Subject: Robot arms for the vocational colleges, tender in preparation

Dear design office,

We buy equipment for the state's vocational colleges. We need a small six-axis collaborative robot arm that students can program while standing next to it. We expect to call off 1,500 a year. Bids are scored on price and on ten years of spares, so we want few different spares. Our regional workshops must be able to exchange a failed joint or cable with hand tools.

The arm carries 3 kg, with the load's centre up to 100 mm in front of the tool face. Its reach is 622 mm from the shoulder axis to the tool's axis, and every joint turns at 180°/s. It should repeat within ±0.05 mm. Base and tool must turn at least 155° to each side. One teacher carries it, so 17 kg is the limit.

It works in training workshops at 5 to 40 °C, with dust and splashes (IP54), and must suit collaborative use to ISO 10218-1. It may not drop when the power fails, and no cables may hang outside. Teachers want to lead it by hand and store points from buttons at the tool.

Our benches have 150 mm square plates with four M6 threads on a 110 mm circle, and two 6 mm pins on the same circle, opposite each other and midway between threads. Our grippers fit ISO 9409-1-50-4-M6 and take 24 V, 1 A from an eight-pin, A-coded M12 socket. The control box is bought separately: it has the stop button and supplies 48 V, typically 200 W.

We aim at 5,000 euros an arm without the box. We assume the usual means of an automation builder: lathes, mills, grinding, sheet metal and welding in house, and suppliers of castings, forgings, profiles, mouldings, springs, electronics, coatings and catalogue drive parts.

Kind regards,
Equipment purchasing

## Design

**What the stretched arm asks of each axis**

The worst case for the shoulder is the arm stretched level. I split the 622 mm into a 280 mm upper arm, a 240 mm forearm and a 102 mm wrist offset. With the load's centre 100 mm in front of the tool face, the wrist can swing it to √(102² + 200²) = 225 mm from J4, so 745 mm from J2. The load then asks 3 × 9.81 × 0.745 = 21.9 N m. I estimate the links at 4.7, 2.4, 1.4, 1.4 and 0.7 kg from the upper arm outward, and they add about 36 N m. J2 must hold 58 N m. Reaching 180°/s in 0.4 s with about 4.5 kg m², rotor included, takes another 35 N m, so the peak is about 93 N m.

J3 holds about 27 N m. J4 holds 6.6 N m from the load and 1.4 N m from the wrist and tool end, 8.0 N m together. J5 holds about 6.4 N m. J1 turns about a vertical axis and J6 about the load's own axis, so they mainly accelerate.

**Two joint sizes, three of each**

One joint size would give the fewest spares. But a large joint weighs about 1 kg more than a small one. Three more kilograms at 520, 520 and 622 mm add 16 N m to J2, which takes it past 70 N m and into a bigger motor. Six sizes would save a little mass, at six times the spares and tooling. I take two: Ø90 for J1 to J3 and Ø80 for J4 to J6.

Each joint is a T-shaped housing with its output at one end, a cap at the other and a port at the side. The next link bolts to the port or the output. A fork round each joint would be stiffer, but it needs a second bearing and its cheeks limit the fold. So the upper arm lies beside the base axis, and a cast elbow bend brings the forearm back into the plane of J1.

**Torque without backlash**

A planetary reducer is cheaper. Three arc minutes of backlash at 622 mm is 0.54 mm, though, ten times the repeatability asked. I choose strain wave cup sets, 100 to 1. A 50 to 1 set would halve the torque from the same motor, to about 32 N m.

In the large joint a frameless 0.95 N m motor loses 0.05 N m to the seals and gives 0.90 × 100 × 0.7 = 63 N m against the 58 needed. The size 20 gear is rated 64 N m on average and 107 at peak; the drive's peak is 100. The small joint has a 0.25 N m motor, good for 0.25 × 100 × 0.7 = 17.5 N m less seal drag, and a size 14 gear. The plain gear is rated 7.8 N m, 0.2 too little for J4, and steady running there would shorten its life. A larger J4 would load J2, so the small joints take the high-torque version, rated 10 N m, with a drive peak of 28. It costs more, and eight M3 screws hold its ring. At 180°/s both motors turn 3,000 rpm.

One crossed roller bearing carries each output: 40 × 65 × 10 in the large joint, 30 × 55 × 10 in the small one. A 100 N m tilt on a roller circle of about 52 mm equals 2 × 100 / 0.052 = 3.8 kN of equivalent static load, to be checked against the chosen bearing's static rating. Eight M4 screws at 4 kN on the 75.5 mm circle carry 8 × 4,000 × 0.12 × 0.03775 = 145 N m by friction, at a cautious coefficient of 0.12. Eight M3 at 2.3 kN carry about 70 N m on the small flange.

Spring-applied brakes on the motor shafts hold 1.2 × 100 = 120 N m and 0.3 × 100 = 30 N m at the outputs. A 19 bit absolute encoder on each output resolves 0.007 mm at full reach.

**Housings that no steel core can leave**

Behind its Ø64 mouth the large port opens to Ø80, which leaves an 8 mm floor for the threads. A steel core could not come out, so high-pressure die casting is ruled out. Milling from solid would start from a 2.6 kg block for each large housing. Gravity die casting in A356 on a sand core allows the undercut and the T6 heat treatment, and 4,500 housings of each size a year pay for two dies. The elbow bend is made the same way. The base opens straight down and needs only a steel core.

The two arm tubes are turned from 6061. Cast arms would need two more dies and cores, which the price does not allow for plain cylinders. The upper arm tube is Ø90 with a 3.5 mm wall: that leaves about 1 mm under the countersinks of its M4 side screws, where 2.5 mm would leave none. At 100 N m of bending or of twist the nominal stress at the countersinks is under 7 MPa.

Flanges that carry the gear torque are 7075; carriers, bearing plates and motor cups are turned 6061. Motor shafts are C45, with the seal track hardened and ground. Caps and rings are moulded in PC-ABS, and gaskets are die cut from foam. Gears, motors, brakes, bearings, seals and encoders are bought.

The large motors make the most heat. Their cups sit in machined bores with a 0.15 mm gap for thermal paste, and a small heat sink leads the power transistors' heat into the cup. The small cups keep 1.5 mm of air, so those bores stay as cast.

**Wires through a turning joint**

Slip rings in six joints would cost too much at this price. The wires run through hollow shafts instead, inside a tube that turns with the output. Beyond each output they lie in a slack coil of more than one turn, which winds and unwinds up to 175° to either side of the middle of the joint's range. Two power wires and one bus cable run from board to board in seven sections with plugs at both ends. The widest plug measures 6.2 × 3.2 mm, 7.0 across its corners, and passes the wrist's 7.4 mm bush, so a section can be changed without cutting.

Each joint has its own drive board. The gate drivers and the brakes have supply lines of their own from the control box, so its safety relay can stop the arm whatever a controller does.

**Putting it together and taking it apart**

Each joint is built, run in and calibrated on the bench. Its eight flange screws are captive. With the cap off and the joint at zero, or at any 45° from it, a long hex key reaches them through aligned holes. The arm goes together from the base outward, and at each port the neighbour stands off by its cable slack while the plugs go in. The upper arm tube is screwed on through its open far end; that end then takes a spigot on J3, held by six side screws. The forearm does the same at J4. The tool body comes off with its board by four screws from the tool's side.

**Check against the brief**

- Payload: met at J4, with 8.0 N m needed against 10. Not shown at J2: 63 N m against 58 leaves 9%, on estimated masses and an assumed gear efficiency of 70%. The links have to be weighed and the efficiency measured, also at 5 °C; if that uses up the margin, J2 needs a stronger motor or a lighter arm. The output bearings are to be checked.
- Reach: met, 280 + 240 + 102 = 622 mm.
- Speed: 180°/s at full load on 48 V is to be tested.
- Repeatability: to be tested.
- Turning range: met, 175° to each side at base and tool, where 155° is asked. The life of the wires is to be tested.
- Mass: met, about 15 kg by estimate, of the 17 allowed.
- Bench: met, with a Ø128 foot, four 6.6 mm holes and two 6 mm pin holes. The pin holes are drawn without play; their fit is to be settled once the buyer gives the pins' tolerances.
- Gripper: the ISO face and M12 socket are met. The 24 V supply is laid out for 1.5 A and is to be tested in the warm tool body.
- Buttons and internal cables: met. Leading the arm by hand, against the friction of its gears, is to be tested.
- Power failure: the brakes' holding torque is met, 120 N m against 58 at J2 and 30 against 8.0 at J4. They need about 20 ms to close. The boards' 450 µF store 0.52 J at 48 V, which covers that time at 26 W at most. What the held arm draws is to be measured. Even with no motor torque at all, 58 N m on 4.5 kg m² turns J2 by only 0.15° in 20 ms, which lowers the load by about 2 mm. This is to be tested, also from full speed.
- IP54: to be tested. The cap gasket's seat narrows to 1.15 mm round the four screw sleeves.
- 5 to 40 °C: to be tested. I expect about 120 °C in the large joints' power transistors.
- ISO 10218-1: missed so far. Contact forces are to be tested, since collisions are sensed only from motor current. Stretched and at 180°/s the arm carries ½ × 4.5 × 3.14² = 22 J, too much for a blow to a student. Even a slow arm can crush a trapped hand, so beside people safety-rated limits must hold down both its speed and its push. Two things are still to be worked out: how low the limits must lie, from measured contact forces, and a circuit that keeps them even when a controller fails, which may take a second controller on each drive board.
- Supply: 200 W typical is to be tested. The wiring carries 15 A lasting, so the control box must not let all six joints peak together. The box must also provide the gate and brake lines, a precharge and a braking chopper, which the brief does not promise; this is to be agreed.
- Spares and exchange: two joint sizes, and separable joints and cable sections, serve the need. A joint that fails between two 45° positions must first be turned to one, with 48 V put on its brake plug, before the key reaches its screws. An open brake or a loosened flange lets the arm beyond it fall, so each workshop needs two tools before the first joint is opened. Neither is in the model yet, and as they go beyond hand tools, the buyer is to be asked. One is a prop of adjustable height, rated for 20 kg, which is clamped to the bench and carries the arm in two padded vees with straps. The other is a lead with its own 48 V supply, whose button closes the brake when let go. With the load off, the arm is guided by hand onto the prop while the brake is open, and strapped down before a flange is loosened. The time for an exchange is to be tested. Ten years' supply of the bought parts is still to be agreed with their makers.
- Price: not costed; quotes for the parts must first show whether 5,000 euros can be kept. Two shared joint sizes, few casting dies, plain tubes and no slip rings serve it.

**Hard blows**

The model that follows doesn't have the safety-rated limits on speed and push yet. They hold up its release.

design.py (build123d, millimetres) builds the pieces and their assembly, and ends with product, the parts list, where each made piece names the folder of its shop programs. Its other words: bodies: what moves as one, the first standing still; joins: how the copies of a body hold; joints: a tree, each at 0 in the pose drawn; couples: gears, screws, belts and cables; cables: drawn only; order: each copy with the way it comes from, and how far; show: about six seconds of the product at work; stands: false if it is held, hung or bolted down; mounted: what a wall, door or bench holds; yearly: how many are made in a year; spec: the ratings, loads, sizes and flows of such a product; drives: what moves each axis; tools: tool points with their payload; unit: two parts of one bought reducer or screw. Part 1 of 3:

FILE: design.py
"""Six-axis collaborative robot arm: 3 kg payload, 622 mm reach, three large and three small joints."""
import math
from dataclasses import dataclass

from build123d import *


# ---------------------------------------------------------------- axes and pose
SHOULDER_HEIGHT = 140
UPPER_ARM = 280
FOREARM = 240
TOOL_REACH = 100  # J5 to the tool face
UPPER_ARM_ANGLE, FOREARM_ANGLE, WRIST_ANGLE = 40, 150, 130  # from +x, upward

# ---------------------------------------------------------------- fits and screws
SPIGOT_PLAY = 0.05  # off the spigot
PRESS = 0.01  # ground seats of the ball bearings and the cam
RING_PLAY = 0.025  # the rear ball bearing slides in its seat
GEAR_PLAY = 0.01  # registers that centre the strain wave set: its cam runs within 0.02 of the rigid ring
ROLLER_PLAY = 0.015  # seat of the crossed roller bearing, g6
SEAL_GRIP = 0.1  # a side, by which a seal presses on its seat and its shaft
BOND = 0.04  # glue line, on the diameter
LEAD = 0.5  # lead-in chamfer
EDGE = 0.3  # broken edge
PITCH = {2: 0.4, 2.5: 0.45, 3: 0.5, 4: 0.7, 5: 0.8, 6: 1}
CLEAR = {2.5: 2.9, 3: 3.4, 4: 4.5, 5: 5.5, 6: 6.6}
HEAD = {2.5: 4.5, 3: 5.5, 4: 7, 5: 8.5}  # ISO 4762
KEY = {2.5: 2, 3: 2.5, 4: 3, 5: 4}
BUTTON_HEAD = {2.5: (4.7, 1.4, 1.5), 3: (5.7, 1.65, 2)}  # ISO 7380: across, high, key
SINK = {2.5: 5.4, 3: 6, 4: 7.5}  # counterbores
CONE_HEAD = {3: 6.72, 4: 8.96}  # ISO 10642
KEY_WAY = {3: 4, 4: 4.5}  # hole for a long straight hex key
DOWEL_D, DOWEL_L, DOWEL_IN, DOWEL_ANGLE = 3, 8, 5, 11.25
DOWEL_SLIP, DOWEL_ROOM = 3.02, 4  # the hole that slips over it
DOWEL_PRESS = 2.98  # a reamed through hole, whose grip alone keeps the m6 dowel in its place

# ---------------------------------------------------------------- what both joint sizes share
SEAM = 0.5  # running gap between two links
CROTCH, FLANK = 3, 15  # blend of barrel and port
PORT_SCREWS, PORT_START = 8, 22.5
PORT_FLOOR, PORT_THREAD, SPIGOT = 8, 9.5, 3
HEAD_ROOM = 3  # pockets in the web, into which the captive flange screws back out
CAST_CORNER, CORE_FILLET = 0.8, 1.5
WEB, RETAINER_T, ROLLER_W, CLAMP_T, WASHER_T = 7, 4, 10, 2, 1.52
CLAMP_STEP = 3  # the inner clamp's boss in the bearing's bore
# Each ring of the crossed roller bearing stands NIP proud of its pocket with its shim. The shim is picked for a nip of 0.05 to 0.1:
# 0.2 for rings of 10.00 to 9.97, 0.25 down to 9.92, and 0.3 down to 9.87.
SHIM_T, NIP = 0.2, 0.08
GAP_SEAL_T, GAP_SEAL_W = 2, 3
PLATE_T, CUP_FLOOR, SPRING_H = 3, 4, 1.6
SEAL_RIB, SEAL_SINK = 1, 0.2  # the shaft seal stops on a rib before the front ball bearing, so far below the plate's face
CLIP_W, CLIP_PLAY = 1.75, 0.05  # snap ring of the front ball bearing, and its play to each side of its groove
PULL_M, PULL_HOLES, PULL_HUB = 2, 3, 4  # puller threads in the encoder rings' hubs
CARRIER_ANGLES = [90 * k + side * 11.25 for k in range(4) for side in (-1, 1)]  # its screws, in pairs between the key ways
CARRIER_PIN_L, CARRIER_PIN_IN, CARRIER_PIN_ANGLE, CARRIER_DECK = 16, 6, 180, 11.5
CUP_ANGLES, PILLAR_ANGLES, BRAKE_SCREWS = (33.75, 146.25, 213.75, 326.25), (56.25, 191.25, 303.75), 3
POCKET_W, NOTCH_R = 6.5, 6
LEAD_SLOT = (8, 13, 3.5)  # for the motor's leads: radial, across, corner
LEAD_ANGLE, WIRE_NOTCH = 270, (14, 15, 2)  # where they climb, and the board's notches for them and the harness
CAM_HUB, CAM_LIP, SET_FLAT, SET_FLAT_W, SET_L = 5, 1, 0.5, 3.4, 4
CLAMP_PLAY, WASHER_PLAY = 0.3, 0.6
BUSH_WALL, BUSH_PRESS = 0.3, 0.09
TUBE_STOP = 7.5  # the cable tube's shoulder in the output flange
GROMMET_L, GROMMET_BELL, GROMMET_SQUEEZE = 4, 2.8, 0.2
TUBE_BEARING_W, TUBE_BEARING_DROP, RING_LIP = 4, 0.7, 0.6  # the drop is below the board
HOLDER_H, HOLDER_WALL, HOLDER_PLAY, HOLDER_GRIP = 5, 2, 0.1, 0.04
SADDLE_ANGLE, SADDLE_L, SADDLE_T, PEG_D, PEG_OUT = 110, 6.5, 1.6, 1.8, 4.7
TIE_W, TIE_T, TIE_OUT = 2.5, 1, 1.6
MOUNT_W, MOUNT_H, MOUNT_TAB, MOUNT_REACH = 8, 2.8, 1.6, 11  # tie mount: its screw lies so far from the wires
MOUNT_FLAT, MOUNT_THREAD = 0.5, 6  # its seat on the gear carrier
RAMP = 3  # on the motor cup's edge: it leads the plugs from the side port up to the board
RING_W, RING_H, RING_RIM, RING_CROWN, RING_SEAT = 9.5, 4, 2.2, 30, 1.5
DRAFT = 0.1  # over a moulded wall's height
CAP_SCREWS, CAP_START = 4, 45
CAP_WALL, CAP_BRIM, CAP_RECESS, GASKET_T = 1.6, 1.2, 2.5, 2  # closed-cell foam, squeezed by a third
GATE_SINK, GATE_ROOM = 0.5, 0.4  # flats on the cap's brim, on one of which the gate is trimmed, and how far the gasket stands back from them
SLEEVE_D, SLEEVE_PRESS = 3.5, 0.05  # metal seat of each ring screw
BOSS_R, BOSS_L = 3, 15
MARK_R, MARK_L, MARK_OUT = 0.8, 2.5, 0.2  # zero mark
BOARD_T = 1.6
PIN_BEHIND, PIN_TAIL, PIN_PLAY = 1.5, 3, 0.2  # solder pins of the power sockets
COOLER_ANGLE, COOLER_L, COOLER_GAP = 176, 12, 0.5  # heat sink under the half bridges of J1 to J3, and its gap to the brake
COOLER_W, COOLER_H, COOLER_T, COOLER_REACH, COOLER_CORNER = 8, 11, 1.7, 7, 0.4  # its foot, and its lip over the brake
COOLER_SCREW, COOLER_SCREW_OUT, COOLER_SCREW_PITCH = 16, 5, 6
PAD_W, PAD_T = 6, 3  # soft thermal pad on that lip
BRIDGE_STEP, SWITCH_W, SWITCH_H = 3.7, 3.3, 1  # a row of power transistors lies to each side of the motor socket's pins
RATIO = 100
SLOTS, POLES = 18, 20


@dataclass(frozen=True)
class Connector:
    """A side-entry board socket and its plug; pin is 0 for one that is surface mounted."""
    ways: int
    pitch: float
    width: float
    height: float = 3.6
    length: float = 6
    plug_in: float = 4
    plug_out: float = 1.5
    pin: float = 0
    key: float = 0.6  # where its rib stands

    row = property(lambda c: [(n - (c.ways - 1) / 2) * c.pitch for n in range(c.ways)])
    pins = property(lambda c: [(-c.length - PIN_BEHIND, y, 0) for y in c.row] if c.pin else [])


# The harness's three plugs are slim enough to pass a wrist's cable bush one after another, the bus plug first.
HARNESS, RETURN = (Connector(1, 5, 4.2, height=4.2, length=9, plug_in=6, plug_out=6, pin=1.6, key=key) for key in (0.6, -0.6))  # 48 V and 0 V
BUS = Connector(4, 1.25, 6.2, height=3.4)
PHASES = Connector(3, 3.5, 12, height=5.2, length=9, plug_in=6, plug_out=6, pin=1.6)  # MR30
PAIR, SENSOR, SIGNALS = Connector(2, 1.5, 5.4), Connector(2, 1, 4.4), Connector(8, 1.5, 14.4)


@dataclass(frozen=True)
class Core:
    """One of the harness's three, with its connector's name and its place in their row."""
    name: str
    finish: str
    d: float
    plug: Connector
    side: float


WIRES = (Core("Harness", "red plastic", 2, HARNESS, -2.3), Core("Return", "black plastic", 2, RETURN, -0.2),  # 48 V and 0 V
         Core("Bus", "violet plastic", 2.4, BUS, 2.1))  # bus pair and two stop lines in one jacket
ROW_W, BEND, LEAN = 6.6, 7.5, 0.7  # before a bend the row leans to the far side of its bore
COIL_DEPTH, COIL_PITCH = 2, 3  # the slack coil's first turn beyond the output flange, and the step to its second


@dataclass(frozen=True)
class JointSize:
    """Diameters and lengths of one joint. Names in _z are measured from its output seam toward its cap."""
    name: str
    od: float
    front: float  # crossing of the axes to the output seam
    back: float  # ... to the cap
    port: float  # ... to the side port's face
    bore: float
    port_bore: float
    port_pcd: float
    port_m: float
    port_room: float
    flange_t: float
    roller_id: float  # crossed roller bearing
    roller_od: float
    gear: int  # frame size of the strain wave set
    spline_od: float  # rigid ring, bearing plate and stator alike
    spline_w: float
    spline_pcd: float
    spline_screws: int
    spline_sink: float  # of their heads in the bearing plate
    cup_l: float
    boss_d: float
    boss_t: float
    boss_bore: float
    boss_pcd: float
    boss_screws: int
    boss_m: float
    cup_room: float
    carrier_od: float
    carrier_pcd: float
    carrier_screw: float
    motor_screw: float
    journal: float
    ball_od: float
    ball_w: float
    clip_t: float  # snap ring, type SB
    clip_groove: float
    clip_land: float
    spring_free: float  # free height of the wave spring: 50 N on the motor's bearings at SPRING_H
    seal_od: float
    seal_w: float
    hub_d: float
    shaft_bore: float
    tube_od: float
    tube_id: float
    tube_bearing_od: float
    v_ring: float  # its section
    stack_z: float
    stack: float
    winding: float
    rim: float
    air_d: float
    rotor_bore: float
    overhang: float  # of the rotor, before the stack
    brake_od: float
    brake_l: float
    rise: float  # radius at which the leads climb past the board
    coil_entry: float  # radius by which the harness turns into its slack coil

    length = property(lambda j: j.front + j.back)
    flange_od = property(lambda j: j.od - 8)
    skirt = property(lambda j: j.flange_od + 1)
    cap_pcd = property(lambda j: j.od - 8)
    recess_d = property(lambda j: j.od - 3)
    brim_r = property(lambda j: j.recess_d / 2 - 0.2)
    gate_r = property(lambda j: j.brim_r - GATE_SINK)
    gasket_id = property(lambda j: j.cap_pcd - 10)
    land_d = property(lambda j: j.roller_id + 5)  # under the output seal's lip
    retainer_id = property(lambda j: j.roller_od - 10)
    neck_d = property(lambda j: j.journal - 1)  # motor shaft under cam and brake disc
    anvil_way = property(lambda j: j.seal_od - 2 * SEAL_RIB)  # through the bearing plate, to the front ball bearing's inner ring
    flats = property(lambda j: j.neck_d - 1.5)
    tip_d = property(lambda j: j.neck_d - 2)
    boss_screw = property(lambda j: 4 * j.boss_m)
    boss_hole = property(lambda j: j.boss_m + CLAMP_PLAY)
    brake_pcd = property(lambda j: j.brake_od - 6)
    board_od = property(lambda j: math.floor(j.carrier_od))
    pillar_pcd = property(lambda j: j.board_od - 7)
    pillar = property(lambda j: j.brake_l + 5)
    lead_r = property(lambda j: j.brake_od / 2 + 1)
    notch_r = property(lambda j: j.cap_pcd / 2 + 1.5)
    head_pocket = property(lambda j: HEAD[j.port_m] + 0.4)
    head_way = property(lambda j: SINK[j.port_m] + 1)
    grommet_d = property(lambda j: j.tube_id + 6)
    coil_r = property(lambda j: math.hypot(BEND - LEAN, j.coil_entry) + j.coil_entry)
    mount_r = property(lambda j: j.carrier_od / 2 - MOUNT_FLAT)
    mount_z = property(lambda j: j.front - round(j.coil_r))
    tube_bearing_id = property(lambda j: j.tube_od + 1)
    holder_r = property(lambda j: j.tube_bearing_od / 2 + HOLDER_WALL)
    board_hole = property(lambda j: j.tube_bearing_od + 2.4)
    inner_track = property(lambda j: j.tube_bearing_od / 2 + 4.5)
    outer_track = property(lambda j: j.inner_track + 6)
    retainer_z = property(lambda j: j.flange_t + SEAM)
    roller_z = property(lambda j: j.retainer_z + RETAINER_T)
    carrier_z = property(lambda j: j.roller_z + WEB)
    clamp_z = property(lambda j: j.roller_z + ROLLER_W + SHIM_T - NIP)
    shim_z = property(lambda j: j.roller_z + ROLLER_W - NIP / 2)
    hub_z = property(lambda j: j.clamp_z - CLAMP_STEP)
    boss_z = property(lambda j: j.clamp_z + CLAMP_T)
    washer_z = property(lambda j: j.boss_z + j.boss_t)
    pocket_z = property(lambda j: j.retainer_z + SEAM + j.carrier_screw)
    spline_z = property(lambda j: j.boss_z + j.cup_l)
    shaft_z = property(lambda j: j.spline_z - CAM_HUB)
    plate_z = property(lambda j: j.spline_z + j.spline_w)
    cup_z = property(lambda j: j.plate_z + PLATE_T / 2)
    seal_z = property(lambda j: j.plate_z + SEAL_SINK + j.seal_w)
    ball_z = property(lambda j: j.seal_z + SEAL_RIB)
    clip_z = property(lambda j: j.ball_z + j.ball_w)
    plate_top_z = property(lambda j: j.clip_z + j.clip_t + j.clip_land)
    rear_z = property(lambda j: j.stack_z + j.stack + j.winding + 1)
    brake_z = property(lambda j: j.rear_z + CUP_FLOOR)
    disc_z = property(lambda j: j.brake_z + j.brake_l - 3.4)
    encoder_z = property(lambda j: j.brake_z + j.brake_l - 1)
    board_z = property(lambda j: j.brake_z + j.pillar)
    tube_bearing_z = property(lambda j: j.board_z - TUBE_BEARING_DROP)
    tube_end_z = property(lambda j: j.tube_bearing_z + TUBE_BEARING_W - RING_LIP)


LARGE = JointSize(
    "Large", od=90, front=60, back=51, port=53,
    bore=82, port_bore=64, port_pcd=75.5, port_m=4, port_room=80, flange_t=7, roller_id=40, roller_od=65,
    gear=20, spline_od=70, spline_w=7.5, spline_pcd=62, spline_screws=12, spline_sink=1.5, cup_l=21.3,
    boss_d=32, boss_t=4, boss_bore=16, boss_pcd=24, boss_screws=8, boss_m=5, v_ring=3,
    cup_room=53, carrier_od=81.7, carrier_pcd=75.5, carrier_screw=30, motor_screw=40,
    journal=20, ball_od=32, ball_w=7, seal_od=28, seal_w=4, hub_d=37, shaft_bore=15, tube_od=14, tube_id=12, tube_bearing_od=21,
    clip_t=1.2, clip_groove=32.8, clip_land=2, spring_free=3, coil_entry=11,
    stack_z=63, stack=13, winding=5, rim=2, air_d=51, rotor_bore=40, overhang=2, brake_od=62, brake_l=13, rise=36)
SMALL = JointSize(
    "Small", od=80, front=54, back=44, port=48,
    bore=72, port_bore=56, port_pcd=63, port_m=3, port_room=71, flange_t=6, roller_id=30, roller_od=55,
    gear=14, spline_od=50, spline_w=6, spline_pcd=44, spline_screws=8, spline_sink=0, cup_l=18.5,
    boss_d=23, boss_t=3, boss_bore=11, boss_pcd=17, boss_screws=6, boss_m=4, v_ring=2,
    cup_room=38, carrier_od=69, carrier_pcd=62, carrier_screw=20, motor_screw=35,
    journal=15, ball_od=24, ball_w=5, seal_od=21, seal_w=3, hub_d=29, shaft_bore=10, tube_od=9, tube_id=8, tube_bearing_od=15,
    clip_t=1, clip_groove=24.7, clip_land=1.1, spring_free=2.4, coil_entry=9,
    stack_z=59, stack=8, winding=4, rim=1.6, air_d=35, rotor_bore=26, overhang=0, brake_od=48, brake_l=10, rise=30)
SIZES = (LARGE, LARGE, LARGE, SMALL, SMALL, SMALL)  # J1 to J6
COOLER = Rot(0, 0, COOLER_ANGLE) * Pos(LARGE.brake_od / 2 + COOLER_GAP, 0, 0)
COOLER_TOP = LARGE.brake_l + COOLER_GAP + COOLER_T
COOLER_HOLES = [Pos(COOLER_SCREW_OUT, side * COOLER_SCREW_PITCH / 2) for side in (-1, 1)]

# thread depths
CAP_THREAD, BOSS_THREAD, SPLINE_THREAD, MOTOR_THREAD, PILLAR_THREAD, SHORT_THREAD, COLLAR_THREAD = 6, 11, 8.5, 10, 7, 7, 9

# ---------------------------------------------------------------- base
FOOT_D, FOOT_H, CONE_TOP = 128, 15, 67
FOOT_BLEND, NECK_BLEND = 10, 20
BASE_H = SHOULDER_HEIGHT - LARGE.front
VEE_FLOOR, VEE_ROOT, VEE_R, VEE_ANGLE, VEE_DRAFT = 19, 48, 6, 52, 2  # bolt pockets; the angle is half the vee's, and they lean for the die
FOOT_PCD, FOOT_BOLTS, BOLT_SPOT, BOLT_SPOT_DEPTH = 110, 4, 13, 1  # four M6 on ISO 7089 washers
FOOT_PIN, FOOT_PIN_DEPTH, FOOT_PIN_ANGLE = 6, 8, 135
BASE_MOUTH = 85
COVER_D, COVER_T, COVER_RECESS, COVER_PCD, COVER_SCREWS, COVER_START = 101, 1.52, 3.5, 92, 4, 22.5
INLET_ANGLE, INLET_Z, INLET_SEAT, INLET_SPOT, INLET_M, INLET_PITCH = 135, 34, 51, 27, 20, 1.5
EARTH_PCD, EARTH_ANGLE, TAG_T = 72, 45, 0.8
INLET_L, BASE_TIE_ANGLE = 12, 270

# ---------------------------------------------------------------- links
ELBOW_OUT, ELBOW_BEND = 60, 48
ELBOW_DEPTH = LARGE.port  # brings the forearm back into the plane through J1
TUBE_WALL = 3.5
LINK_PLAY, LINK_FLOOR, LINK_FAN, LINK_SINK, LINK_SCREW = 0.03, 2.5, 55, 0.3, 10  # the spigot in a tube's far end
LINK_L, LINK_SIDE = {LARGE: 28, SMALL: 23}, {LARGE: 180, SMALL: 0}  # its length, and the side that its screws fan about
ELBOW_MOUTH = Plane((ELBOW_OUT, 0, 0), (0, 0, -1), (1, 0, 0))
UPPER_TUBE = UPPER_ARM - 2 * LARGE.port
FORE_TUBE = FOREARM - ELBOW_OUT - SMALL.port

# ---------------------------------------------------------------- tool end
COLLAR_L, TOOL_STEP = 14.5, 6
TOOL_BODY_L = TOOL_REACH - SMALL.front - COLLAR_L - TOOL_STEP
TOOL_D, TOOL_PCD, TOOL_M, TOOL_PIN, TOOL_RECESS, TOOL_RECESS_DEPTH = 63, 50, 6, 6, 31.5, 6  # ISO 9409-1-50-4-M6
TOOL_PLAY = 0.02  # the middle of h8
TOOL_FLANGE_T, TOOL_SCREW_PCD, TOOL_SINK = 10, 54, 3.5
TOOL_BORE, COLLAR_PCD, COLLAR_SCREWS, COLLAR_START, COLLAR_SINK = 43, 71, 4, 45, 3.5
TOOL_LIP_D, TOOL_LIP = 40, 1.5  # shuts the flange's four threads off from the inside
TOOL_BOARD_D, TOOL_BOARD_PCD, TOOL_BOARD_START, TOOL_SPIGOT, SPACER_H = 55, 48.5, 90, 2, 2.5
TOOL_TIE_R, TIE_HOLE = 17.5, 3  # the harness is tied down on the tool board
BUTTON_Z, BUTTON_SEAT, BUTTON_SPOT, BUTTON_M, BUTTON_PITCH = 13, 36.5, 16, 12, 0.75
OUTLET_SEAT, OUTLET_SPOT, OUTLET_M, OUTLET_PITCH = 37.5, 19, 14, 1

UP = (Align.CENTER, Align.CENTER, Align.MIN)
DOWN = (Align.CENTER, Align.CENTER, Align.MAX)


# ================================================================ sketches and outer bodies
def chamfered(points):
    """Corners (r, z) of an outline; a third number breaks that corner by so much."""
    out = []
    for k, (r, z, *size) in enumerate(points):
        for other in (points[k - 1], points[(k + 1) % len(points)]) if size else ():
            share = size[0] / math.dist((r, z), other[:2])
            out.append((r + (other[0] - r) * share, z + (other[1] - z) * share))
        if not size:
            out.append((r, z))
    return out


def half_section(points):
    """The sketch that is revolved about z."""
    with BuildSketch(Plane.XZ) as section:
        with BuildLine():
            Polyline(*chamfered(points), close=True)
        make_face()
    return section.sketch


def ring_outline(inside, outside, width, edge=EDGE):
    return [(inside / 2, 0, edge), (outside / 2, 0, edge), (outside / 2, width, edge), (inside / 2, width, edge)]


def circle_of(pcd, count, start=0, z=0):
    """Points spaced evenly on a circle."""
    turns = [math.radians(start + 360 * k / count) for k in range(count)]
    return [(pcd / 2 * math.cos(a), pcd / 2 * math.sin(a), z) for a in turns]


def carrier_holes(j, z=0):
    return [circle_of(j.carrier_pcd, 1, angle, z)[0] for angle in CARRIER_ANGLES]


def cup_holes(j, z=0):
    return [circle_of(j.carrier_pcd, 1, angle, z)[0] for angle in CUP_ANGLES]


def pillar_holes(j, z=0):
    return [circle_of(j.pillar_pcd, 1, angle, z)[0] for angle in PILLAR_ANGLES]


def cooler_holes(z=0):
    return [tuple((Pos(0, 0, z) * COOLER * hole).position) for hole in COOLER_HOLES]


def key_ways(j, z=0):
    """They run from under the cap to the flange screws, and line up with them at every 45 degrees from the joint's zero."""
    return circle_of(j.port_pcd, PORT_SCREWS, PORT_START, z)


def radial(radius, angle, z):
    """The plane that looks outward from the z axis; its x runs along z."""
    way = Vector(1, 0, 0).rotate(Axis.Z, angle)
    return Plane(way * radius + Vector(0, 0, z), (0, 0, 1), way)


def tee_skin(r, front, back, port):
    """A barrel along z and a port along x of one radius, with a blend that widens from the crotch to the flanks."""
    def prism(*points):
        return Solid.extrude(Face(Wire.make_polygon([(x, -2 * r, z) for x, z in points])), (0, 4 * r, 0))

    far = FLANK + 2 * (r + CROTCH - FLANK)
    barrel = Solid.make_cylinder(r, front + back, Plane((0, 0, -front), (-1, 0, 0), (0, 0, 1))).faces()
    neck = Solid.make_cylinder(r, port, Plane((0, 0, 0), (0, 0, -1), (1, 0, 0))).faces()
    skin = [*barrel.filter_by(GeomType.PLANE), neck.sort_by(Axis.X)[-1]]
    skin += barrel.filter_by(GeomType.CYLINDER)[0].cut(prism((0, -FLANK), (2 * r, -far), (2 * r, far), (0, FLANK))).faces()
    skin += neck.filter_by(GeomType.CYLINDER)[0].cut(prism((FLANK, 0), (far, 2 * r), (-r, 2 * r), (-r, -2 * r), (far, -2 * r))).faces()
    quarter, weight = ((1, 0), (1, 1), (0, 1)), (1, math.sqrt(0.5), 1)
    for y in (r, -r):
        for side in (1, -1):
            net = [[(r * a + blend * (1 - c), y * b, side * (r * a + blend * (1 - s))) for c, s in quarter]
                   for (a, b), blend in zip(quarter, (CROTCH, CROTCH, FLANK))]
            skin.append(Face.make_bezier_surface(net, [[u * v for v in weight] for u in weight]))
        arcs = [Edge.make_tangent_arc((FLANK, y, 0), (-1, 0, 0), (0, y, side * FLANK)) for side in (1, -1)]
        skin.append(Face(Wire([*arcs, Edge.make_line((0, y, -FLANK), (0, y, FLANK))])))
    return Solid(Shell(skin)).fix()


def elbow_sweep(first, last):
    """A quarter bend from diameter first, facing +z, to diameter last, facing +x."""
    with BuildPart() as bend:
        for k in range(7):
            a = math.radians(15 * k)
            centre = (ELBOW_BEND * (1 - math.cos(a)), 0, ELBOW_BEND * (1 - math.sin(a)))
            with BuildSketch(Plane(centre, (math.cos(a), 0, math.sin(a)), (math.sin(a), 0, -math.cos(a)))):
                Circle((first + (last - first) * math.sin(a) ** 2) / 2)
        loft()
    return bend.part


def between_bosses(j, stock=0):
    """The barrel's inside where the cap's bosses stand in it."""
    with BuildSketch() as mouth:
        Circle(j.bore / 2 - stock)
        with PolarLocations(j.cap_pcd / 2, CAP_SCREWS, CAP_START):
            Circle(BOSS_R + stock, mode=Mode.SUBTRACT)
        fillet([v for v in mouth.vertices() if abs(v.Y) > BOSS_R and math.hypot(v.X, v.Y) > j.bore / 2 - stock - 0.1], BOSS_R)
    return mouth.sketch


def housing_room(j, low, high, stock=0, cored=False):
    """The inside of a housing: the barrel from low to high, less the cap's bosses, and the port out to its floor."""
    mouth = between_bosses(j, stock)
    with BuildPart() as room:
        with Locations(Location((0, 0, low), (0, 0, 180))):
            Cylinder(j.bore / 2 - stock, j.back - BOSS_L - low, align=UP)
        if cored:
            fillet(room.edges().sort_by(Axis.Z)[0], CORE_FILLET)
        with BuildSketch(Plane.XY.offset(j.back - BOSS_L)):
            add(mouth, rotation=180)
        extrude(amount=high - j.back + BOSS_L)
        with BuildSketch(Plane.XZ) as port:
            Rectangle(j.port - PORT_FLOOR, j.port_room / 2, align=Align.MIN)
            fillet(port.vertices().group_by(Axis.X)[-1].sort_by(Axis.Y)[-1], CORE_FILLET)
        revolve(axis=Axis.X)
    return room.part


def bolt_pocket():
    """One vee in the base's cone, open toward +x."""
    apex = VEE_ROOT + VEE_R - VEE_R / math.sin(math.radians(VEE_ANGLE))
    reach = FOOT_D / 2 + 4
    half = (reach - apex) * math.tan(math.radians(VEE_ANGLE))
    with BuildPart() as pocket:
        with BuildSketch(Plane.XY.offset(VEE_FLOOR)) as vee:
            Polygon((apex, 0), (reach, -half), (reach, half), align=None)
            fillet(vee.vertices().sort_by(Axis.X)[0], VEE_R)
        extrude(amount=CONE_TOP - VEE_FLOOR, dir=Vector(0, 0, 1).rotate(Axis.Y, -VEE_DRAFT))
    return pocket.part


# ================================================================ base and links
def base_outline():
    j, floor = LARGE, BASE_H - PORT_FLOOR
    return [(BASE_MOUTH / 2, COVER_RECESS), (COVER_D / 2, COVER_RECESS), (COVER_D / 2, 0, LEAD), (FOOT_D / 2, 0, LEAD),
            (FOOT_D / 2, FOOT_H), (j.od / 2, CONE_TOP), (j.od / 2, BASE_H, EDGE), (j.port_bore / 2, BASE_H, LEAD),
            (j.port_bore / 2, floor), (j.port_room / 2, floor, CAST_CORNER)]


def make_base():
    j, pocket = LARGE, bolt_pocket()
    with BuildPart() as base:
        revolve(half_section(base_outline()), Axis.Z)
        for z, blend in ((FOOT_H, FOOT_BLEND), (CONE_TOP, NECK_BLEND)):
            fillet(base.edges().filter_by(GeomType.CIRCLE).filter_by_position(Axis.Z, z - 0.1, z + 0.1), blend)
        with PolarLocations(0, FOOT_BOLTS):
            add(pocket, mode=Mode.SUBTRACT)
        with Locations(*circle_of(FOOT_PCD, FOOT_BOLTS)):
            Hole(CLEAR[6] / 2, VEE_FLOOR)
        with Locations(*circle_of(FOOT_PCD, FOOT_BOLTS, 0, VEE_FLOOR)):
            Hole(BOLT_SPOT / 2, BOLT_SPOT_DEPTH)
        with Locations(*circle_of(FOOT_PCD, 2, FOOT_PIN_ANGLE)):
            Hole(FOOT_PIN / 2, FOOT_PIN_DEPTH)
        with Locations(*circle_of(COVER_PCD, COVER_SCREWS, COVER_START, COVER_RECESS)):
            Hole(3 / 2, SHORT_THREAD)
        with Locations(*circle_of(j.port_pcd, PORT_SCREWS, PORT_START, BASE_H)):
            Hole(j.port_m / 2, PORT_THREAD)
        with Locations(*circle_of(j.port_pcd, 1, DOWEL_ANGLE, BASE_H)):
            Hole(DOWEL_D / 2, DOWEL_IN)
        with Locations(*circle_of(EARTH_PCD, 1, EARTH_ANGLE, BASE_H)):
            Hole(3 / 2, PORT_FLOOR)
        with Locations(*circle_of(EARTH_PCD, 1, BASE_TIE_ANGLE, BASE_H)):
            Hole(2.5 / 2, PORT_FLOOR)
        with Locations(radial(INLET_SEAT, INLET_ANGLE, INLET_Z)):
            Cylinder(INLET_SPOT / 2, 15, align=UP, mode=Mode.SUBTRACT)
            Hole(INLET_M / 2, 15)
    return base.part


def make_base_cover():
    with BuildPart() as cover:
        with BuildSketch():
            Circle(COVER_D / 2 - 0.2)
            with PolarLocations(COVER_PCD / 2, COVER_SCREWS, COVER_START):
                Circle(CLEAR[3] / 2, mode=Mode.SUBTRACT)
        extrude(amount=COVER_T)
    return cover.part


def make_housing(j):
    """T-housing: the origin is where its two axes cross, the cap is at +z and the side port at +x."""
    mouth, web, seal_r = SEAM - j.front, j.roller_z - j.front, j.flange_od / 2 + GAP_SEAL_T
    skin = tee_skin(j.od / 2, -mouth, j.back, j.port)
    room = housing_room(j, web + WEB, j.back)
    with BuildPart() as housing:
        add(skin)
        add(room, mode=Mode.SUBTRACT)
        # seats of gap seal, retainer and crossed roller bearing
        revolve(half_section([(0, mouth), (seal_r, mouth), (seal_r, mouth + GAP_SEAL_W), (j.skirt / 2, mouth + GAP_SEAL_W), (j.skirt / 2, web),
                              (j.roller_od / 2, web, LEAD), (j.roller_od / 2, web + WEB), (0, web + WEB)]), Axis.Z, mode=Mode.SUBTRACT)
        with Locations((0, 0, j.back)):
            Hole(j.recess_d / 2, CAP_RECESS)
        with Locations(radial(j.port, 0, 0)):
            Hole(j.port_bore / 2, PORT_FLOOR)
        flat = housing.faces().filter_by(GeomType.PLANE)
        chamfer([*flat.sort_by(Axis.Z)[0].edges(), *flat.sort_by(Axis.Z)[-1].inner_wires()[0].edges(), *flat.sort_by(Axis.X)[-1].edges()], EDGE)
        with Locations(*circle_of(j.cap_pcd, CAP_SCREWS, CAP_START, j.back - CAP_RECESS)):
            Hole(2.5 / 2, CAP_THREAD)
        with Locations(radial(j.port, 0, 0)):
            with PolarLocations(j.port_pcd / 2, PORT_SCREWS, PORT_START):
                Hole(j.port_m / 2, PORT_THREAD)
            with PolarLocations(j.port_pcd / 2, 1, DOWEL_ANGLE):
                Hole(DOWEL_D / 2, DOWEL_IN)
        with Locations(*key_ways(j, web)):
            Cylinder(j.head_pocket / 2, HEAD_ROOM, align=UP, mode=Mode.SUBTRACT)
            Hole(KEY_WAY[j.port_m] / 2, WEB)
        with Locations(*carrier_holes(j, web)):
            Hole(CLEAR[3] / 2, WEB)
        with Locations(*circle_of(j.carrier_pcd, 1, CARRIER_PIN_ANGLE, web)):
            Hole(DOWEL_SLIP / 2, WEB)
        with Locations((-j.od / 2 - MARK_OUT, 0, mouth)):
            Hole(MARK_R, MARK_L)
    return housing.part


def link_tube_outline(j, length):
    r, spigot, mouth, room = j.od / 2, (j.port_bore - SPIGOT_PLAY) / 2, j.port_bore / 2 - 2, j.od / 2 - TUBE_WALL
    return [(room, PORT_FLOOR), (mouth, PORT_FLOOR), (mouth, -SPIGOT, LEAD), (spigot, -SPIGOT, LEAD), (spigot, 0), (r, 0, EDGE),
            (r, length, EDGE), (room, length, LEAD)]


def link_screws(j, radius, length=None):
    """Two rows of three, on the spigot or, with its length, on the tube."""
    rows = [round(LINK_L[j] * share) for share in (0.25, 0.75)]
    return [radial(radius, LINK_SIDE[j] + side * LINK_FAN, length - z if length else z) for z in rows for side in (-1, 0, 1)]


def link_tube(j, length):
    """A tube with an inside flange at its near end. A driver reaches that through the open far end, which then takes the next joint's spigot."""
    with BuildPart() as tube:
        revolve(half_section(link_tube_outline(j, length)), Axis.Z)
        with Locations(*circle_of(j.port_pcd, PORT_SCREWS, PORT_START)):
            Hole(CLEAR[j.port_m] / 2, PORT_FLOOR)
        with Locations(*circle_of(j.port_pcd, 1, DOWEL_ANGLE)):
            Hole(DOWEL_SLIP / 2, DOWEL_ROOM)
        with Locations(*link_screws(j, j.od / 2, length)):
            CounterSinkHole(CLEAR[j.port_m] / 2, CONE_HEAD[j.port_m] / 2 + LINK_SINK, TUBE_WALL + 1, 90)
    return tube.part


def link_spigot_outline(j):
    r, spigot, mouth = (j.od - LINK_PLAY) / 2 - TUBE_WALL, (j.port_bore - SPIGOT_PLAY) / 2, j.port_bore / 2 - 2
    room = (j.port_pcd - HEAD[j.port_m]) / 2 - LEAD
    return [(room, LINK_FLOOR), (mouth, LINK_FLOOR, LEAD), (mouth, -SPIGOT, LEAD), (spigot, -SPIGOT, LEAD), (spigot, 0), (r, 0, EDGE),
            (r, LINK_L[j], EDGE), (room, LINK_L[j], EDGE)]


def make_link_spigot(j):
    """Screwed onto the port of J3 or J4 from outside; it then plugs into the link's tube."""
    with BuildPart() as spigot:
        revolve(half_section(link_spigot_outline(j)), Axis.Z)
        with PolarLocations(j.port_pcd / 2, PORT_SCREWS, PORT_START):
            Hole(CLEAR[j.port_m] / 2)
        with PolarLocations(j.port_pcd / 2, 1, DOWEL_ANGLE):
            Hole(DOWEL_SLIP / 2, DOWEL_ROOM)
        with Locations(*link_screws(j, j.od / 2 - TUBE_WALL)):
            Hole(j.port_m / 2, PORT_THREAD)
    return spigot.part


def make_upper_arm_tube():
    return link_tube(LARGE, UPPER_TUBE)


def make_forearm_tube():
    return link_tube(SMALL, FORE_TUBE)


def elbow_skin(stock=0):
    bend = elbow_sweep(LARGE.od, SMALL.od)
    with BuildPart() as skin:
        add(bend)
        ends = skin.faces().filter_by(GeomType.PLANE).sort_by(Axis.Z)
        extrude(ends[-1], ELBOW_DEPTH + stock - ELBOW_BEND, dir=(0, 0, 1))
        extrude(ends[0], ELBOW_OUT + stock - ELBOW_BEND, dir=(1, 0, 0))
    return skin.part


def elbow_room():
    bend = elbow_sweep(LARGE.port_room, SMALL.port_room)
    with BuildPart() as room:
        add(bend)
        extrude(room.faces().filter_by(GeomType.PLANE).sort_by(Axis.Z)[0], ELBOW_OUT - PORT_FLOOR - ELBOW_BEND, dir=(1, 0, 0))
        split(bisect_by=Plane.XY.offset(ELBOW_DEPTH - PORT_FLOOR), keep=Keep.BOTTOM)
        fillet([edge for end in room.faces().filter_by(GeomType.PLANE) for edge in end.edges()], CORE_FILLET)
    return room.part


def make_elbow_bend():
    skin, room = elbow_skin(), elbow_room()
    with BuildPart() as elbow:
        add(skin)
        chamfer([end.edge() for end in elbow.faces().filter_by(GeomType.PLANE)], EDGE)
        add(room, mode=Mode.SUBTRACT)
        for j, end in ((LARGE, Plane.XY.offset(ELBOW_DEPTH)), (SMALL, ELBOW_MOUTH)):  # for J3's output flange, and for the forearm
            with Locations(end):
                CounterSinkHole(j.port_bore / 2, j.port_bore / 2 + LEAD, PORT_FLOOR, 90)
                with PolarLocations(j.port_pcd / 2, PORT_SCREWS, PORT_START):
                    Hole(j.port_m / 2, PORT_THREAD)
                with PolarLocations(j.port_pcd / 2, 1, DOWEL_ANGLE):
                    Hole(DOWEL_D / 2, DOWEL_IN)
    return elbow.part


# ================================================================ made pieces of a joint
def output_flange_outline(j):
    spigot, pilot, seat = (j.port_bore - SPIGOT_PLAY) / 2, (j.boss_bore - GEAR_PLAY) / 2, (j.tube_od + BOND) / 2
    top, way, hub, r, sunk = j.washer_z - 0.5, j.tube_id / 2, (j.roller_id - ROLLER_PLAY) / 2, j.flange_od / 2, j.flange_t - j.port_m
    return [(way, GROMMET_L, EDGE), (j.grommet_d / 2, GROMMET_L), (j.grommet_d / 2, 0, LEAD), (spigot - 3, 0), (spigot - 3, -SPIGOT, EDGE),
            (spigot, -SPIGOT, LEAD), (spigot, 0), (r, 0, EDGE), (r, sunk - 2 * LEAD), (r - LEAD, sunk - LEAD),
            (r - LEAD, j.flange_t, EDGE), (j.land_d / 2, j.flange_t), (j.land_d / 2, j.roller_z, LEAD), (hub, j.roller_z),
            (hub, j.hub_z, LEAD), (pilot, j.hub_z), (pilot, top, EDGE), (seat, top, EDGE), (seat, TUBE_STOP), (way, TUBE_STOP)]


def make_output_flange(j):
    with BuildPart() as flange:
        revolve(half_section(output_flange_outline(j)), Axis.Z)
        with Locations(*circle_of(j.port_pcd, PORT_SCREWS, PORT_START, j.flange_t)):
            CounterBoreHole(CLEAR[j.port_m] / 2, SINK[j.port_m] / 2, j.port_m, j.flange_t)
        with Locations(*circle_of(j.port_pcd, 1, DOWEL_ANGLE)):
            Hole(DOWEL_SLIP / 2, DOWEL_ROOM)
        with Locations(*circle_of(j.boss_pcd, j.boss_screws, 0, j.hub_z)):
            Hole(j.boss_m / 2, BOSS_THREAD)
    return flange.part


def retainer_outline(j):
    return ring_outline(j.retainer_id, j.skirt - 0.1, RETAINER_T)


def make_retainer(j):
    """Clamps the crossed roller bearing's outer ring and carries the output seal. Its dowel clocks it to the housing and the gear carrier."""
    with BuildPart() as retainer:
        revolve(half_section(retainer_outline(j)), Axis.Z)
        with Locations(*carrier_holes(j)):
            Hole(3 / 2)
        with Locations(*key_ways(j)):
            Hole(j.head_way / 2)
        with PolarLocations(j.carrier_pcd / 2, 1, CARRIER_PIN_ANGLE):
            Hole(DOWEL_PRESS / 2)
    return retainer.part


def inner_clamp_outline(j):
    way, boss, lip = (j.boss_bore + CLAMP_PLAY) / 2, (j.roller_id - 2 * SPIGOT_PLAY) / 2, (j.land_d + 1) / 2
    return [(way, -CLAMP_STEP, EDGE), (boss, -CLAMP_STEP, LEAD), (boss, 0), (lip, 0, EDGE), (lip, CLAMP_T), (way, CLAMP_T)]


def make_inner_clamp(j):
    """Lies under the flexspline and holds the crossed roller bearing's inner ring."""
    with BuildPart() as clamp:
        revolve(half_section(inner_clamp_outline(j)), Axis.Z)
        with PolarLocations(j.boss_pcd / 2, j.boss_screws):
            Hole(j.boss_hole / 2)
    return clamp.part


def make_cup_washer(j):
    with BuildPart() as washer:
        with BuildSketch():
            Circle(j.boss_pcd / 2 + 4.3)
            Circle((j.tube_od + WASHER_PLAY) / 2, mode=Mode.SUBTRACT)
            with PolarLocations(j.boss_pcd / 2, j.boss_screws):
                Circle(j.boss_hole / 2, mode=Mode.SUBTRACT)
        extrude(amount=WASHER_T)
    return washer.part


def cable_tube_outline(j, stock=0):
    way, r, top, edge = j.tube_id / 2, j.tube_od / 2 + stock, j.tube_end_z - TUBE_STOP, (j.tube_od - j.tube_id) * 0.15
    return [(way, 0, edge), (r, 0, edge + stock), (r, top, edge + stock), (way, top, edge)]


def make_cable_tube(j):
    """Turns with the output, keeps the wires off the motor shaft and carries the output encoder's ring."""
    with BuildPart() as tube:
        revolve(half_section(cable_tube_outline(j)), Axis.Z)
    return tube.part


def gear_carrier_outline(j):
    ring, seat, top = j.clamp_z - j.carrier_z, j.spline_z - j.carrier_z, j.cup_z - j.carrier_z
    relief, deck = j.roller_od / 2 - 2, seat - CARRIER_DECK
    return [(j.cup_room / 2, deck), (relief, deck), (relief, ring), (j.roller_od / 2, ring), (j.roller_od / 2, 0, LEAD),
            (j.carrier_od / 2, 0, LEAD), (j.carrier_od / 2, top, EDGE), (j.spline_od / 2, top, EDGE), (j.spline_od / 2, seat), (j.cup_room / 2, seat, EDGE)]


def make_gear_carrier(j):
    """Centres the rigid ring on the crossed roller bearing."""
    top = j.cup_z - j.carrier_z
    with BuildPart() as carrier:
        revolve(half_section(gear_carrier_outline(j)), Axis.Z)
        with PolarLocations(j.notch_r, CAP_SCREWS, CAP_START):
            Hole(NOTCH_R)
        with BuildSketch(Plane.XY.offset(top)):
            with Locations(*[Rot(0, 0, angle) * Pos((j.carrier_pcd + POCKET_W) / 2, 0) for angle in CARRIER_ANGLES]):
                SlotCenterToCenter(POCKET_W, POCKET_W)
        extrude(amount=j.pocket_z - j.cup_z, mode=Mode.SUBTRACT)
        with Locations(*carrier_holes(j)):
            Hole(CLEAR[3] / 2)
        with Locations(*circle_of(j.carrier_pcd, 1, CARRIER_PIN_ANGLE)):
            Hole(DOWEL_SLIP / 2, CARRIER_PIN_IN)
        with Locations(*key_ways(j)):
            Hole(KEY_WAY[j.port_m] / 2)
        with Locations(*circle_of(j.spline_pcd, j.spline_screws, 0, j.spline_z - j.carrier_z)):
            Hole(3 / 2, SPLINE_THREAD)
        with Locations(*cup_holes(j, top)):
            Hole(3 / 2, MOTOR_THREAD)
        with Locations(radial(j.mount_r, 0, j.mount_z + MOUNT_REACH - j.carrier_z)):  # seat of the tie mount, behind the side port
            Box(2 * top, j.carrier_od, MOUNT_FLAT + 1, align=UP, mode=Mode.SUBTRACT)
            Hole(2.5 / 2, MOUNT_THREAD)
    return carrier.part


def clip_groove(j):
    """The heights of its two flanks in the bearing plate."""
    return j.clip_z - CLIP_PLAY - j.plate_z, j.clip_z + j.clip_t + CLIP_PLAY - j.plate_z


def bearing_plate_outline(j):
    r, way, seat, ring = (j.spline_od - GEAR_PLAY) / 2, j.anvil_way / 2, j.ball_z - j.plate_z, (j.ball_od - PRESS) / 2
    top, rib = j.plate_top_z - j.plate_z, j.seal_z - j.plate_z
    return [(j.seal_od / 2, 0, LEAD), (r, 0, EDGE), (r, PLATE_T, EDGE), (j.hub_d / 2, PLATE_T), (j.hub_d / 2, top, EDGE), (ring, top, EDGE),
            (ring, seat), (way, seat, EDGE), (way, rib), (j.seal_od / 2, rib)]


def make_bearing_plate(j):
    """Shuts the gear's grease off from the motor. Between its shoulder and a snap ring, the front ball bearing locates the rotor both ways.
    The seal's seat opens toward the gear, so the seal goes in after the shaft is pressed."""
    low, high = clip_groove(j)
    with BuildPart() as plate:
        revolve(half_section(bearing_plate_outline(j)), Axis.Z)
        with Locations((0, 0, low)):
            Cylinder(j.clip_groove / 2, high - low, align=UP, mode=Mode.SUBTRACT)
        with PolarLocations(j.spline_pcd / 2, j.spline_screws):
            Hole(CLEAR[3] / 2)
        if j.spline_sink:
            with Locations(*circle_of(j.spline_pcd, j.spline_screws, 0, PLATE_T)):
                Hole(SINK[3] / 2, j.spline_sink)
    return plate.part


def motor_shaft_outline(j, stock=0):
    rotor_end, seat = j.stack_z + j.stack + 2, j.journal + PRESS + 2 * stock
    cam = j.neck_d + PRESS + 2 * stock
    steps = [(cam, j.shaft_z, EDGE), (cam, j.plate_z - SEAM), (seat, j.plate_z - SEAM, 0.2), (seat, j.ball_z + j.ball_w),
             (j.journal + 2.5, j.ball_z + j.ball_w), (j.journal + 2.5, j.plate_top_z + 1), (j.rotor_bore - BOND, j.plate_top_z + 1, LEAD),
             (j.rotor_bore - BOND, rotor_end), (j.rotor_bore + 3, rotor_end), (j.rotor_bore + 3, rotor_end + 2, EDGE), (j.journal + 2.5, rotor_end + 2),
             (j.journal + 2.5, j.rear_z), (seat, j.rear_z), (seat, j.rear_z + j.ball_w + 1, 0.2), (j.neck_d, j.rear_z + j.ball_w + 1),
             (j.neck_d, j.encoder_z, EDGE), (j.tip_d - BOND, j.encoder_z), (j.tip_d - BOND, j.encoder_z + 2.8, EDGE),
             (j.shaft_bore, j.encoder_z + 2.8), (j.shaft_bore, j.shaft_z)]
    return [(d / 2, z - j.shaft_z, *edge) for d, z, *edge in steps]


def make_motor_shaft(j):
    with BuildPart() as shaft:
        revolve(half_section(motor_shaft_outline(j)), Axis.Z)
        with Locations(*[radial(j.neck_d / 2 - SET_FLAT, a, CAM_HUB / 2) for a in (0, 90)]):  # under the cam's set screws
            Box(SET_FLAT_W, j.neck_d, 2, align=UP, mode=Mode.SUBTRACT)
        with Locations(*[radial(j.flats / 2, a, j.disc_z - 0.5 - j.shaft_z) for a in (0, 180)]):  # drive the brake disc
            Box(10, j.neck_d, 2, align=(Align.MIN, Align.CENTER, Align.MIN), mode=Mode.SUBTRACT)
    return shaft.part


def motor_cup_outline(j):
    r, shoulder, floor, top = j.spline_od / 2, j.stack_z + j.stack - j.cup_z, j.rear_z - j.cup_z, j.brake_z - j.cup_z
    spring, way, ring = floor + j.ball_w + SPRING_H, j.journal / 2 + 1.5, (j.ball_od + RING_PLAY) / 2
    return [(way, spring), (ring, spring), (ring, floor, LEAD), (r - 1, floor), (r - 1, shoulder), (r, shoulder), (r, 0, EDGE),
            (j.carrier_od / 2, 0, EDGE), (j.carrier_od / 2, top, EDGE), (j.hub_d / 2, top), (j.hub_d / 2, spring + 1.4, LEAD), (way, spring + 1.4)]


def make_motor_cup(j):
    """Holds stator and rear bearing; its floor is the brake plate. In J1 to J3 it gives its heat to the housing's machined bore through 0.15 of thermal paste."""
    r, top = j.carrier_od / 2, j.brake_z - j.cup_z
    with BuildPart() as cup:
        revolve(half_section(motor_cup_outline(j)), Axis.Z)
        with PolarLocations(j.notch_r, CAP_SCREWS, CAP_START):
            Hole(NOTCH_R)
        with Locations(*cup_holes(j)):
            Hole(CLEAR[3] / 2)
        with Locations(*key_ways(j)):
            Hole(KEY_WAY[j.port_m] / 2)
        with Locations(*circle_of(j.brake_pcd, BRAKE_SCREWS, 0, top)):
            Hole(2.5 / 2, CUP_FLOOR)
        with Locations(*pillar_holes(j, top)):
            Hole(2.5 / 2, PILLAR_THREAD)
        if j is LARGE:
            with Locations(*cooler_holes(top)):
                Hole(2.5 / 2, SHORT_THREAD)
        with BuildSketch(Plane.XY.offset(top)):
            with PolarLocations(j.lead_r, 1, LEAD_ANGLE):
                RectangleRounded(*LEAD_SLOT)
        extrude(amount=-CUP_FLOOR - 1, mode=Mode.SUBTRACT)
        extrude(half_section([(r - RAMP, top), (r + 1, top - RAMP - 1), (r + 1, top)]), r, both=True, mode=Mode.SUBTRACT)
    return cup.part


def heat_sink_section():
    """x runs outward from the foot's inner face, and y up from the motor cup."""
    under = COOLER_TOP - COOLER_T
    with BuildSketch() as section:
        Polygon((0, 0), (COOLER_W, 0), (COOLER_W, COOLER_H), (COOLER_T, COOLER_H), (COOLER_T, under), (0, COOLER_TOP),
                (-COOLER_REACH, COOLER_TOP), (-COOLER_REACH, under), (0, under), align=None)
        fillet(section.vertices(), COOLER_CORNER)
    return section.sketch

def make_heat_sink():
    """Leads the heat of the half bridges into the motor cup, on which it stands with thermal paste. Its slope clears their capacitors."""
    section = heat_sink_section()
    with BuildPart() as sink:
        with BuildSketch(Plane.XZ):
            add(section)
        extrude(amount=COOLER_L / 2, both=True)
        with Locations(*COOLER_HOLES):
            Hole(CLEAR[2.5] / 2)
    return sink.part


def socket_place(angle, x, y=0, turn=0):
    """On a board's top: the mouth lies at x, y as seen along angle, and looks turn further round."""
    return Rot(0, 0, angle) * Pos(x, y, BOARD_T) * Rot(0, 0, turn)


def harness_sockets(end, power, side, bus):
    """The three sockets for one end of a harness section: 48 V to that side of the place power, 0 V to the other, and the bus."""
    places = (power * Pos(0, side * HARNESS.pitch / 2), power * Pos(0, -side * HARNESS.pitch / 2), bus)
    return {(end, wire.name): (wire.plug, place) for wire, place in zip(WIRES, places)}


def drive_sockets(j):
    """Kind and place. The power sockets lie along chords, so that their pins come through outside the motor's encoder ring."""
    power, phase, inner = j.od / 2 - 18, j.od / 2 - 22, j.rise - 12.5
    aim = [math.degrees(math.acos(chord / j.rise)) for chord in (power, phase)]
    return {**harness_sockets("bore", socket_place(SADDLE_ANGLE - 60, power, 0, 90), 1, socket_place(SADDLE_ANGLE, j.holder_r + 13, 10.7, -105)),
            **harness_sockets("port", socket_place(-3 - aim[0], power, 1, 90), -1, socket_place(0, j.rise - 9.5, WIRES[2].side + 1)),
            "motor": (PHASES, socket_place(LEAD_ANGLE - 6 - aim[1], phase, -6, 90)),
            "brake": (PAIR, socket_place(LEAD_ANGLE, inner, 2.2)), "sensor": (SENSOR, socket_place(LEAD_ANGLE, inner, -3.1))}


def make_drive_board(j):
    pins = [(place * Pos(*pin)).position for kind, place in drive_sockets(j).values() for pin in kind.pins]
    with BuildPart() as board:
        with BuildSketch():
            Circle(j.board_od / 2)
            Circle(j.board_hole / 2, mode=Mode.SUBTRACT)
            with PolarLocations(j.notch_r, CAP_SCREWS, CAP_START):
                Circle(NOTCH_R, mode=Mode.SUBTRACT)
            with PolarLocations(j.port_pcd / 2 + 2, PORT_SCREWS, PORT_START):
                SlotCenterToCenter(4, KEY_WAY[j.port_m], mode=Mode.SUBTRACT)
            with PolarLocations(j.rise + 2, 2, LEAD_ANGLE, 2 * (360 - LEAD_ANGLE)):
                RectangleRounded(*WIRE_NOTCH, mode=Mode.SUBTRACT)
        extrude(amount=BOARD_T)
        with Locations(*pillar_holes(j)):
            Hole(2.7 / 2)
        with PolarLocations(j.holder_r + PEG_OUT, 1, SADDLE_ANGLE):
            Hole((PEG_D + HOLDER_PLAY) / 2)
        with Locations(*pins):
            Hole((HARNESS.pin + PIN_PLAY) / 2)
    return board.part


def bearing_holder_outline(j):
    way, seat, spigot = j.tube_id / 2 + 1.5, (j.tube_bearing_od - HOLDER_GRIP) / 2, (j.board_hole - HOLDER_PLAY) / 2
    low, shoulder = -TUBE_BEARING_DROP, TUBE_BEARING_W - TUBE_BEARING_DROP
    return [(way + 2, HOLDER_H), (way, HOLDER_H - 0.8), (way, shoulder + 0.3), (seat - 0.5, shoulder + 0.3), (seat - 0.5, shoulder), (seat, shoulder),
            (seat, low, EDGE), (spigot, low, EDGE), (spigot, BOARD_T), (j.holder_r - DRAFT, BOARD_T), (j.holder_r, HOLDER_H)]


def make_bearing_holder(j):
    """Sits in the drive board and centres the output encoder's ring on its readers. The harness is tied down on its saddle."""
    with BuildPart() as holder:
        with BuildSketch(Plane.XY.offset(HOLDER_H)) as saddle:
            Rectangle(j.holder_r + SADDLE_L, ROW_W, align=(Align.MIN, Align.CENTER))
            fillet(saddle.vertices().group_by(Axis.X)[-1], 3)
            Circle(j.holder_r - 1, mode=Mode.SUBTRACT)
        extrude(amount=-SADDLE_T)
        revolve(half_section(bearing_holder_outline(j)), Axis.Z)
        with Locations((j.holder_r + PEG_OUT, 0, BOARD_T)):
            Cylinder(PEG_D / 2 + 0.4, HOLDER_H - SADDLE_T - BOARD_T, align=UP)
            Cylinder(PEG_D / 2, BOARD_T, align=DOWN)
    return holder.part


# ================================================================ caps
def brim_notches(j, room=0):
    """For the sleeves, with a gate flat between each two, so that cap and gasket fit at every quarter turn."""
    with BuildSketch() as notches:
        with PolarLocations(j.cap_pcd / 2 + 2, CAP_SCREWS, CAP_START):
            SlotCenterToCenter(4, SLEEVE_D + 0.2)
        with PolarLocations(j.gate_r - room, CAP_SCREWS):
            Rectangle(4, j.brim_r / 2, align=(Align.MIN, Align.CENTER))
    return notches.sketch


def make_gasket(j):
    notches = brim_notches(j, GATE_ROOM)
    with BuildPart() as gasket:
        with BuildSketch():
            Circle(j.brim_r)
            Circle(j.gasket_id / 2, mode=Mode.SUBTRACT)
            add(notches, mode=Mode.SUBTRACT)
        extrude(amount=GASKET_T)
    return gasket.part


def cap_outline(j):
    r, brim, top = j.od / 2 - RING_W - 0.15, j.brim_r, RING_H - CAP_WALL
    return [(0, top), (r - CAP_WALL - DRAFT, top, 0.6), (r - CAP_WALL, -CAP_BRIM), (brim, -CAP_BRIM), (brim - DRAFT / 2, 0), (r + DRAFT, 0),
            (r, RING_H, 0.4), (0, RING_H)]


def make_cap(j):
    """A flat lid whose brim the ring presses onto the gasket."""
    with BuildPart() as cap:
        revolve(half_section(cap_outline(j)), Axis.Z)
        extrude(brim_notches(j), -CAP_BRIM, mode=Mode.SUBTRACT)
    return cap.part


def make_cap_ring(j):
    r, inside = j.od / 2, j.od / 2 - RING_W
    with BuildPart() as ring:
        with BuildSketch(Plane.XZ) as section:
            with BuildLine():
                Polyline((inside, RING_H), (inside + DRAFT, 0), (r, 0), (r - DRAFT, RING_RIM))
                RadiusArc((inside, RING_H), (r - DRAFT, RING_RIM), RING_CROWN)
            make_face()
            fillet(section.vertices().sort_by(Axis.X)[-2], 1)
        revolve(axis=Axis.Z)
        with Locations(*circle_of(j.cap_pcd, CAP_SCREWS, CAP_START, RING_H)):
            CounterBoreHole((SLEEVE_D - SLEEVE_PRESS) / 2, SINK[2.5] / 2, RING_H - RING_SEAT)
    return ring.part


# ================================================================ tool end (z points toward J6)
def hole_mouths(part):
    """The rims of the screw and pin holes in the face toward the tool: all its inner edges but the middle one."""
    return [rim.edge() for rim in part.faces().sort_by(Axis.Z)[0].inner_wires().sort_by(SortBy.LENGTH)[:-1]]


def tool_collar_outline():
    return ring_outline(SMALL.port_bore, SMALL.od, COLLAR_L)


def make_tool_collar():
    j = SMALL
    with BuildPart() as collar:
        revolve(half_section(tool_collar_outline()), Axis.Z)
        with Locations((0, 0, COLLAR_L)):
            with PolarLocations(j.port_pcd / 2, PORT_SCREWS, PORT_START):
                Hole(j.port_m / 2, COLLAR_THREAD)
            with PolarLocations(j.port_pcd / 2, 1, DOWEL_ANGLE):  # one dowel from each side
                Hole(DOWEL_PRESS / 2)
        with PolarLocations(COLLAR_PCD / 2, COLLAR_SCREWS, COLLAR_START):
            Hole(3 / 2, COLLAR_THREAD)
    return collar.part


def tool_body_outline():
    r, spigot, sunk = SMALL.od / 2, (SMALL.port_bore - SPIGOT_PLAY) / 2, TOOL_FLANGE_T - TOOL_STEP
    return [(TOOL_BORE / 2, sunk + TOOL_LIP), (TOOL_LIP_D / 2, sunk + TOOL_LIP), (TOOL_LIP_D / 2, sunk, EDGE),
            (TOOL_D / 2, sunk), (TOOL_D / 2, 0, EDGE), (r, 0, 0.8), (r, TOOL_BODY_L, 0.1), (spigot, TOOL_BODY_L),
            (spigot, TOOL_BODY_L + TOOL_SPIGOT, LEAD), (TOOL_BORE / 2, TOOL_BODY_L + TOOL_SPIGOT, EDGE)]


def make_tool_body():
    sunk = TOOL_FLANGE_T - TOOL_STEP
    with BuildPart() as body:
        revolve(half_section(tool_body_outline()), Axis.Z)
        with Locations(*circle_of(TOOL_SCREW_PCD, PORT_SCREWS, PORT_START, sunk)):
            Hole(3 / 2, SHORT_THREAD)
        with Locations(*circle_of(TOOL_SCREW_PCD, 1, 180, sunk), *circle_of(SMALL.port_pcd, 1, DOWEL_ANGLE, TOOL_BODY_L)):
            Hole(DOWEL_SLIP / 2, DOWEL_ROOM)
        with PolarLocations(COLLAR_PCD / 2, COLLAR_SCREWS, COLLAR_START):  # from the tool's side: the body comes off with its board
            Hole(CLEAR[3] / 2)
            Hole(SINK[3] / 2, COLLAR_SINK)
        with Locations(*circle_of(TOOL_BOARD_PCD, 3, TOOL_BOARD_START, TOOL_BODY_L + TOOL_SPIGOT)):
            Hole(2.5 / 2, CAP_THREAD)
        with Locations(*[radial(BUTTON_SEAT, a, BUTTON_Z) for a in (90, 270)]):
            Cylinder(BUTTON_SPOT / 2, 5, align=UP, mode=Mode.SUBTRACT)
            Hole(BUTTON_M / 2, 20)
        with Locations(radial(OUTLET_SEAT, 0, BUTTON_Z)):
            Cylinder(OUTLET_SPOT / 2, 5, align=UP, mode=Mode.SUBTRACT)
            Hole(OUTLET_M / 2, 20)
        barrel = body.faces().filter_by(GeomType.CYLINDER).sort_by(SortBy.AREA)[-1]
        wells = barrel.edges().filter_by(GeomType.BSPLINE)
        chamfer([*hole_mouths(body), *wells], EDGE)
    return body.part


def tool_flange_outline():
    r = (TOOL_D - TOOL_PLAY) / 2
    return [(0, TOOL_RECESS_DEPTH), (TOOL_RECESS / 2, TOOL_RECESS_DEPTH), (TOOL_RECESS / 2, 0, LEAD), (r, 0, LEAD), (r, TOOL_FLANGE_T, LEAD), (0, TOOL_FLANGE_T)]


def make_tool_flange():
    with BuildPart() as flange:
        revolve(half_section(tool_flange_outline()), Axis.Z)
        with PolarLocations(TOOL_PCD / 2, 4, 45):
            Hole(TOOL_M / 2)
        with PolarLocations(TOOL_PCD / 2, 1):
            Hole(TOOL_PIN / 2, TOOL_RECESS_DEPTH)
        with PolarLocations(TOOL_SCREW_PCD / 2, PORT_SCREWS, PORT_START):
            Hole(CLEAR[3] / 2)
            Hole(SINK[3] / 2, TOOL_SINK)
        with Locations(*circle_of(TOOL_SCREW_PCD, 1, 180, TOOL_FLANGE_T)):
            Hole(DOWEL_D / 2, DOWEL_IN)
        chamfer(hole_mouths(flange), EDGE)
    return flange.part
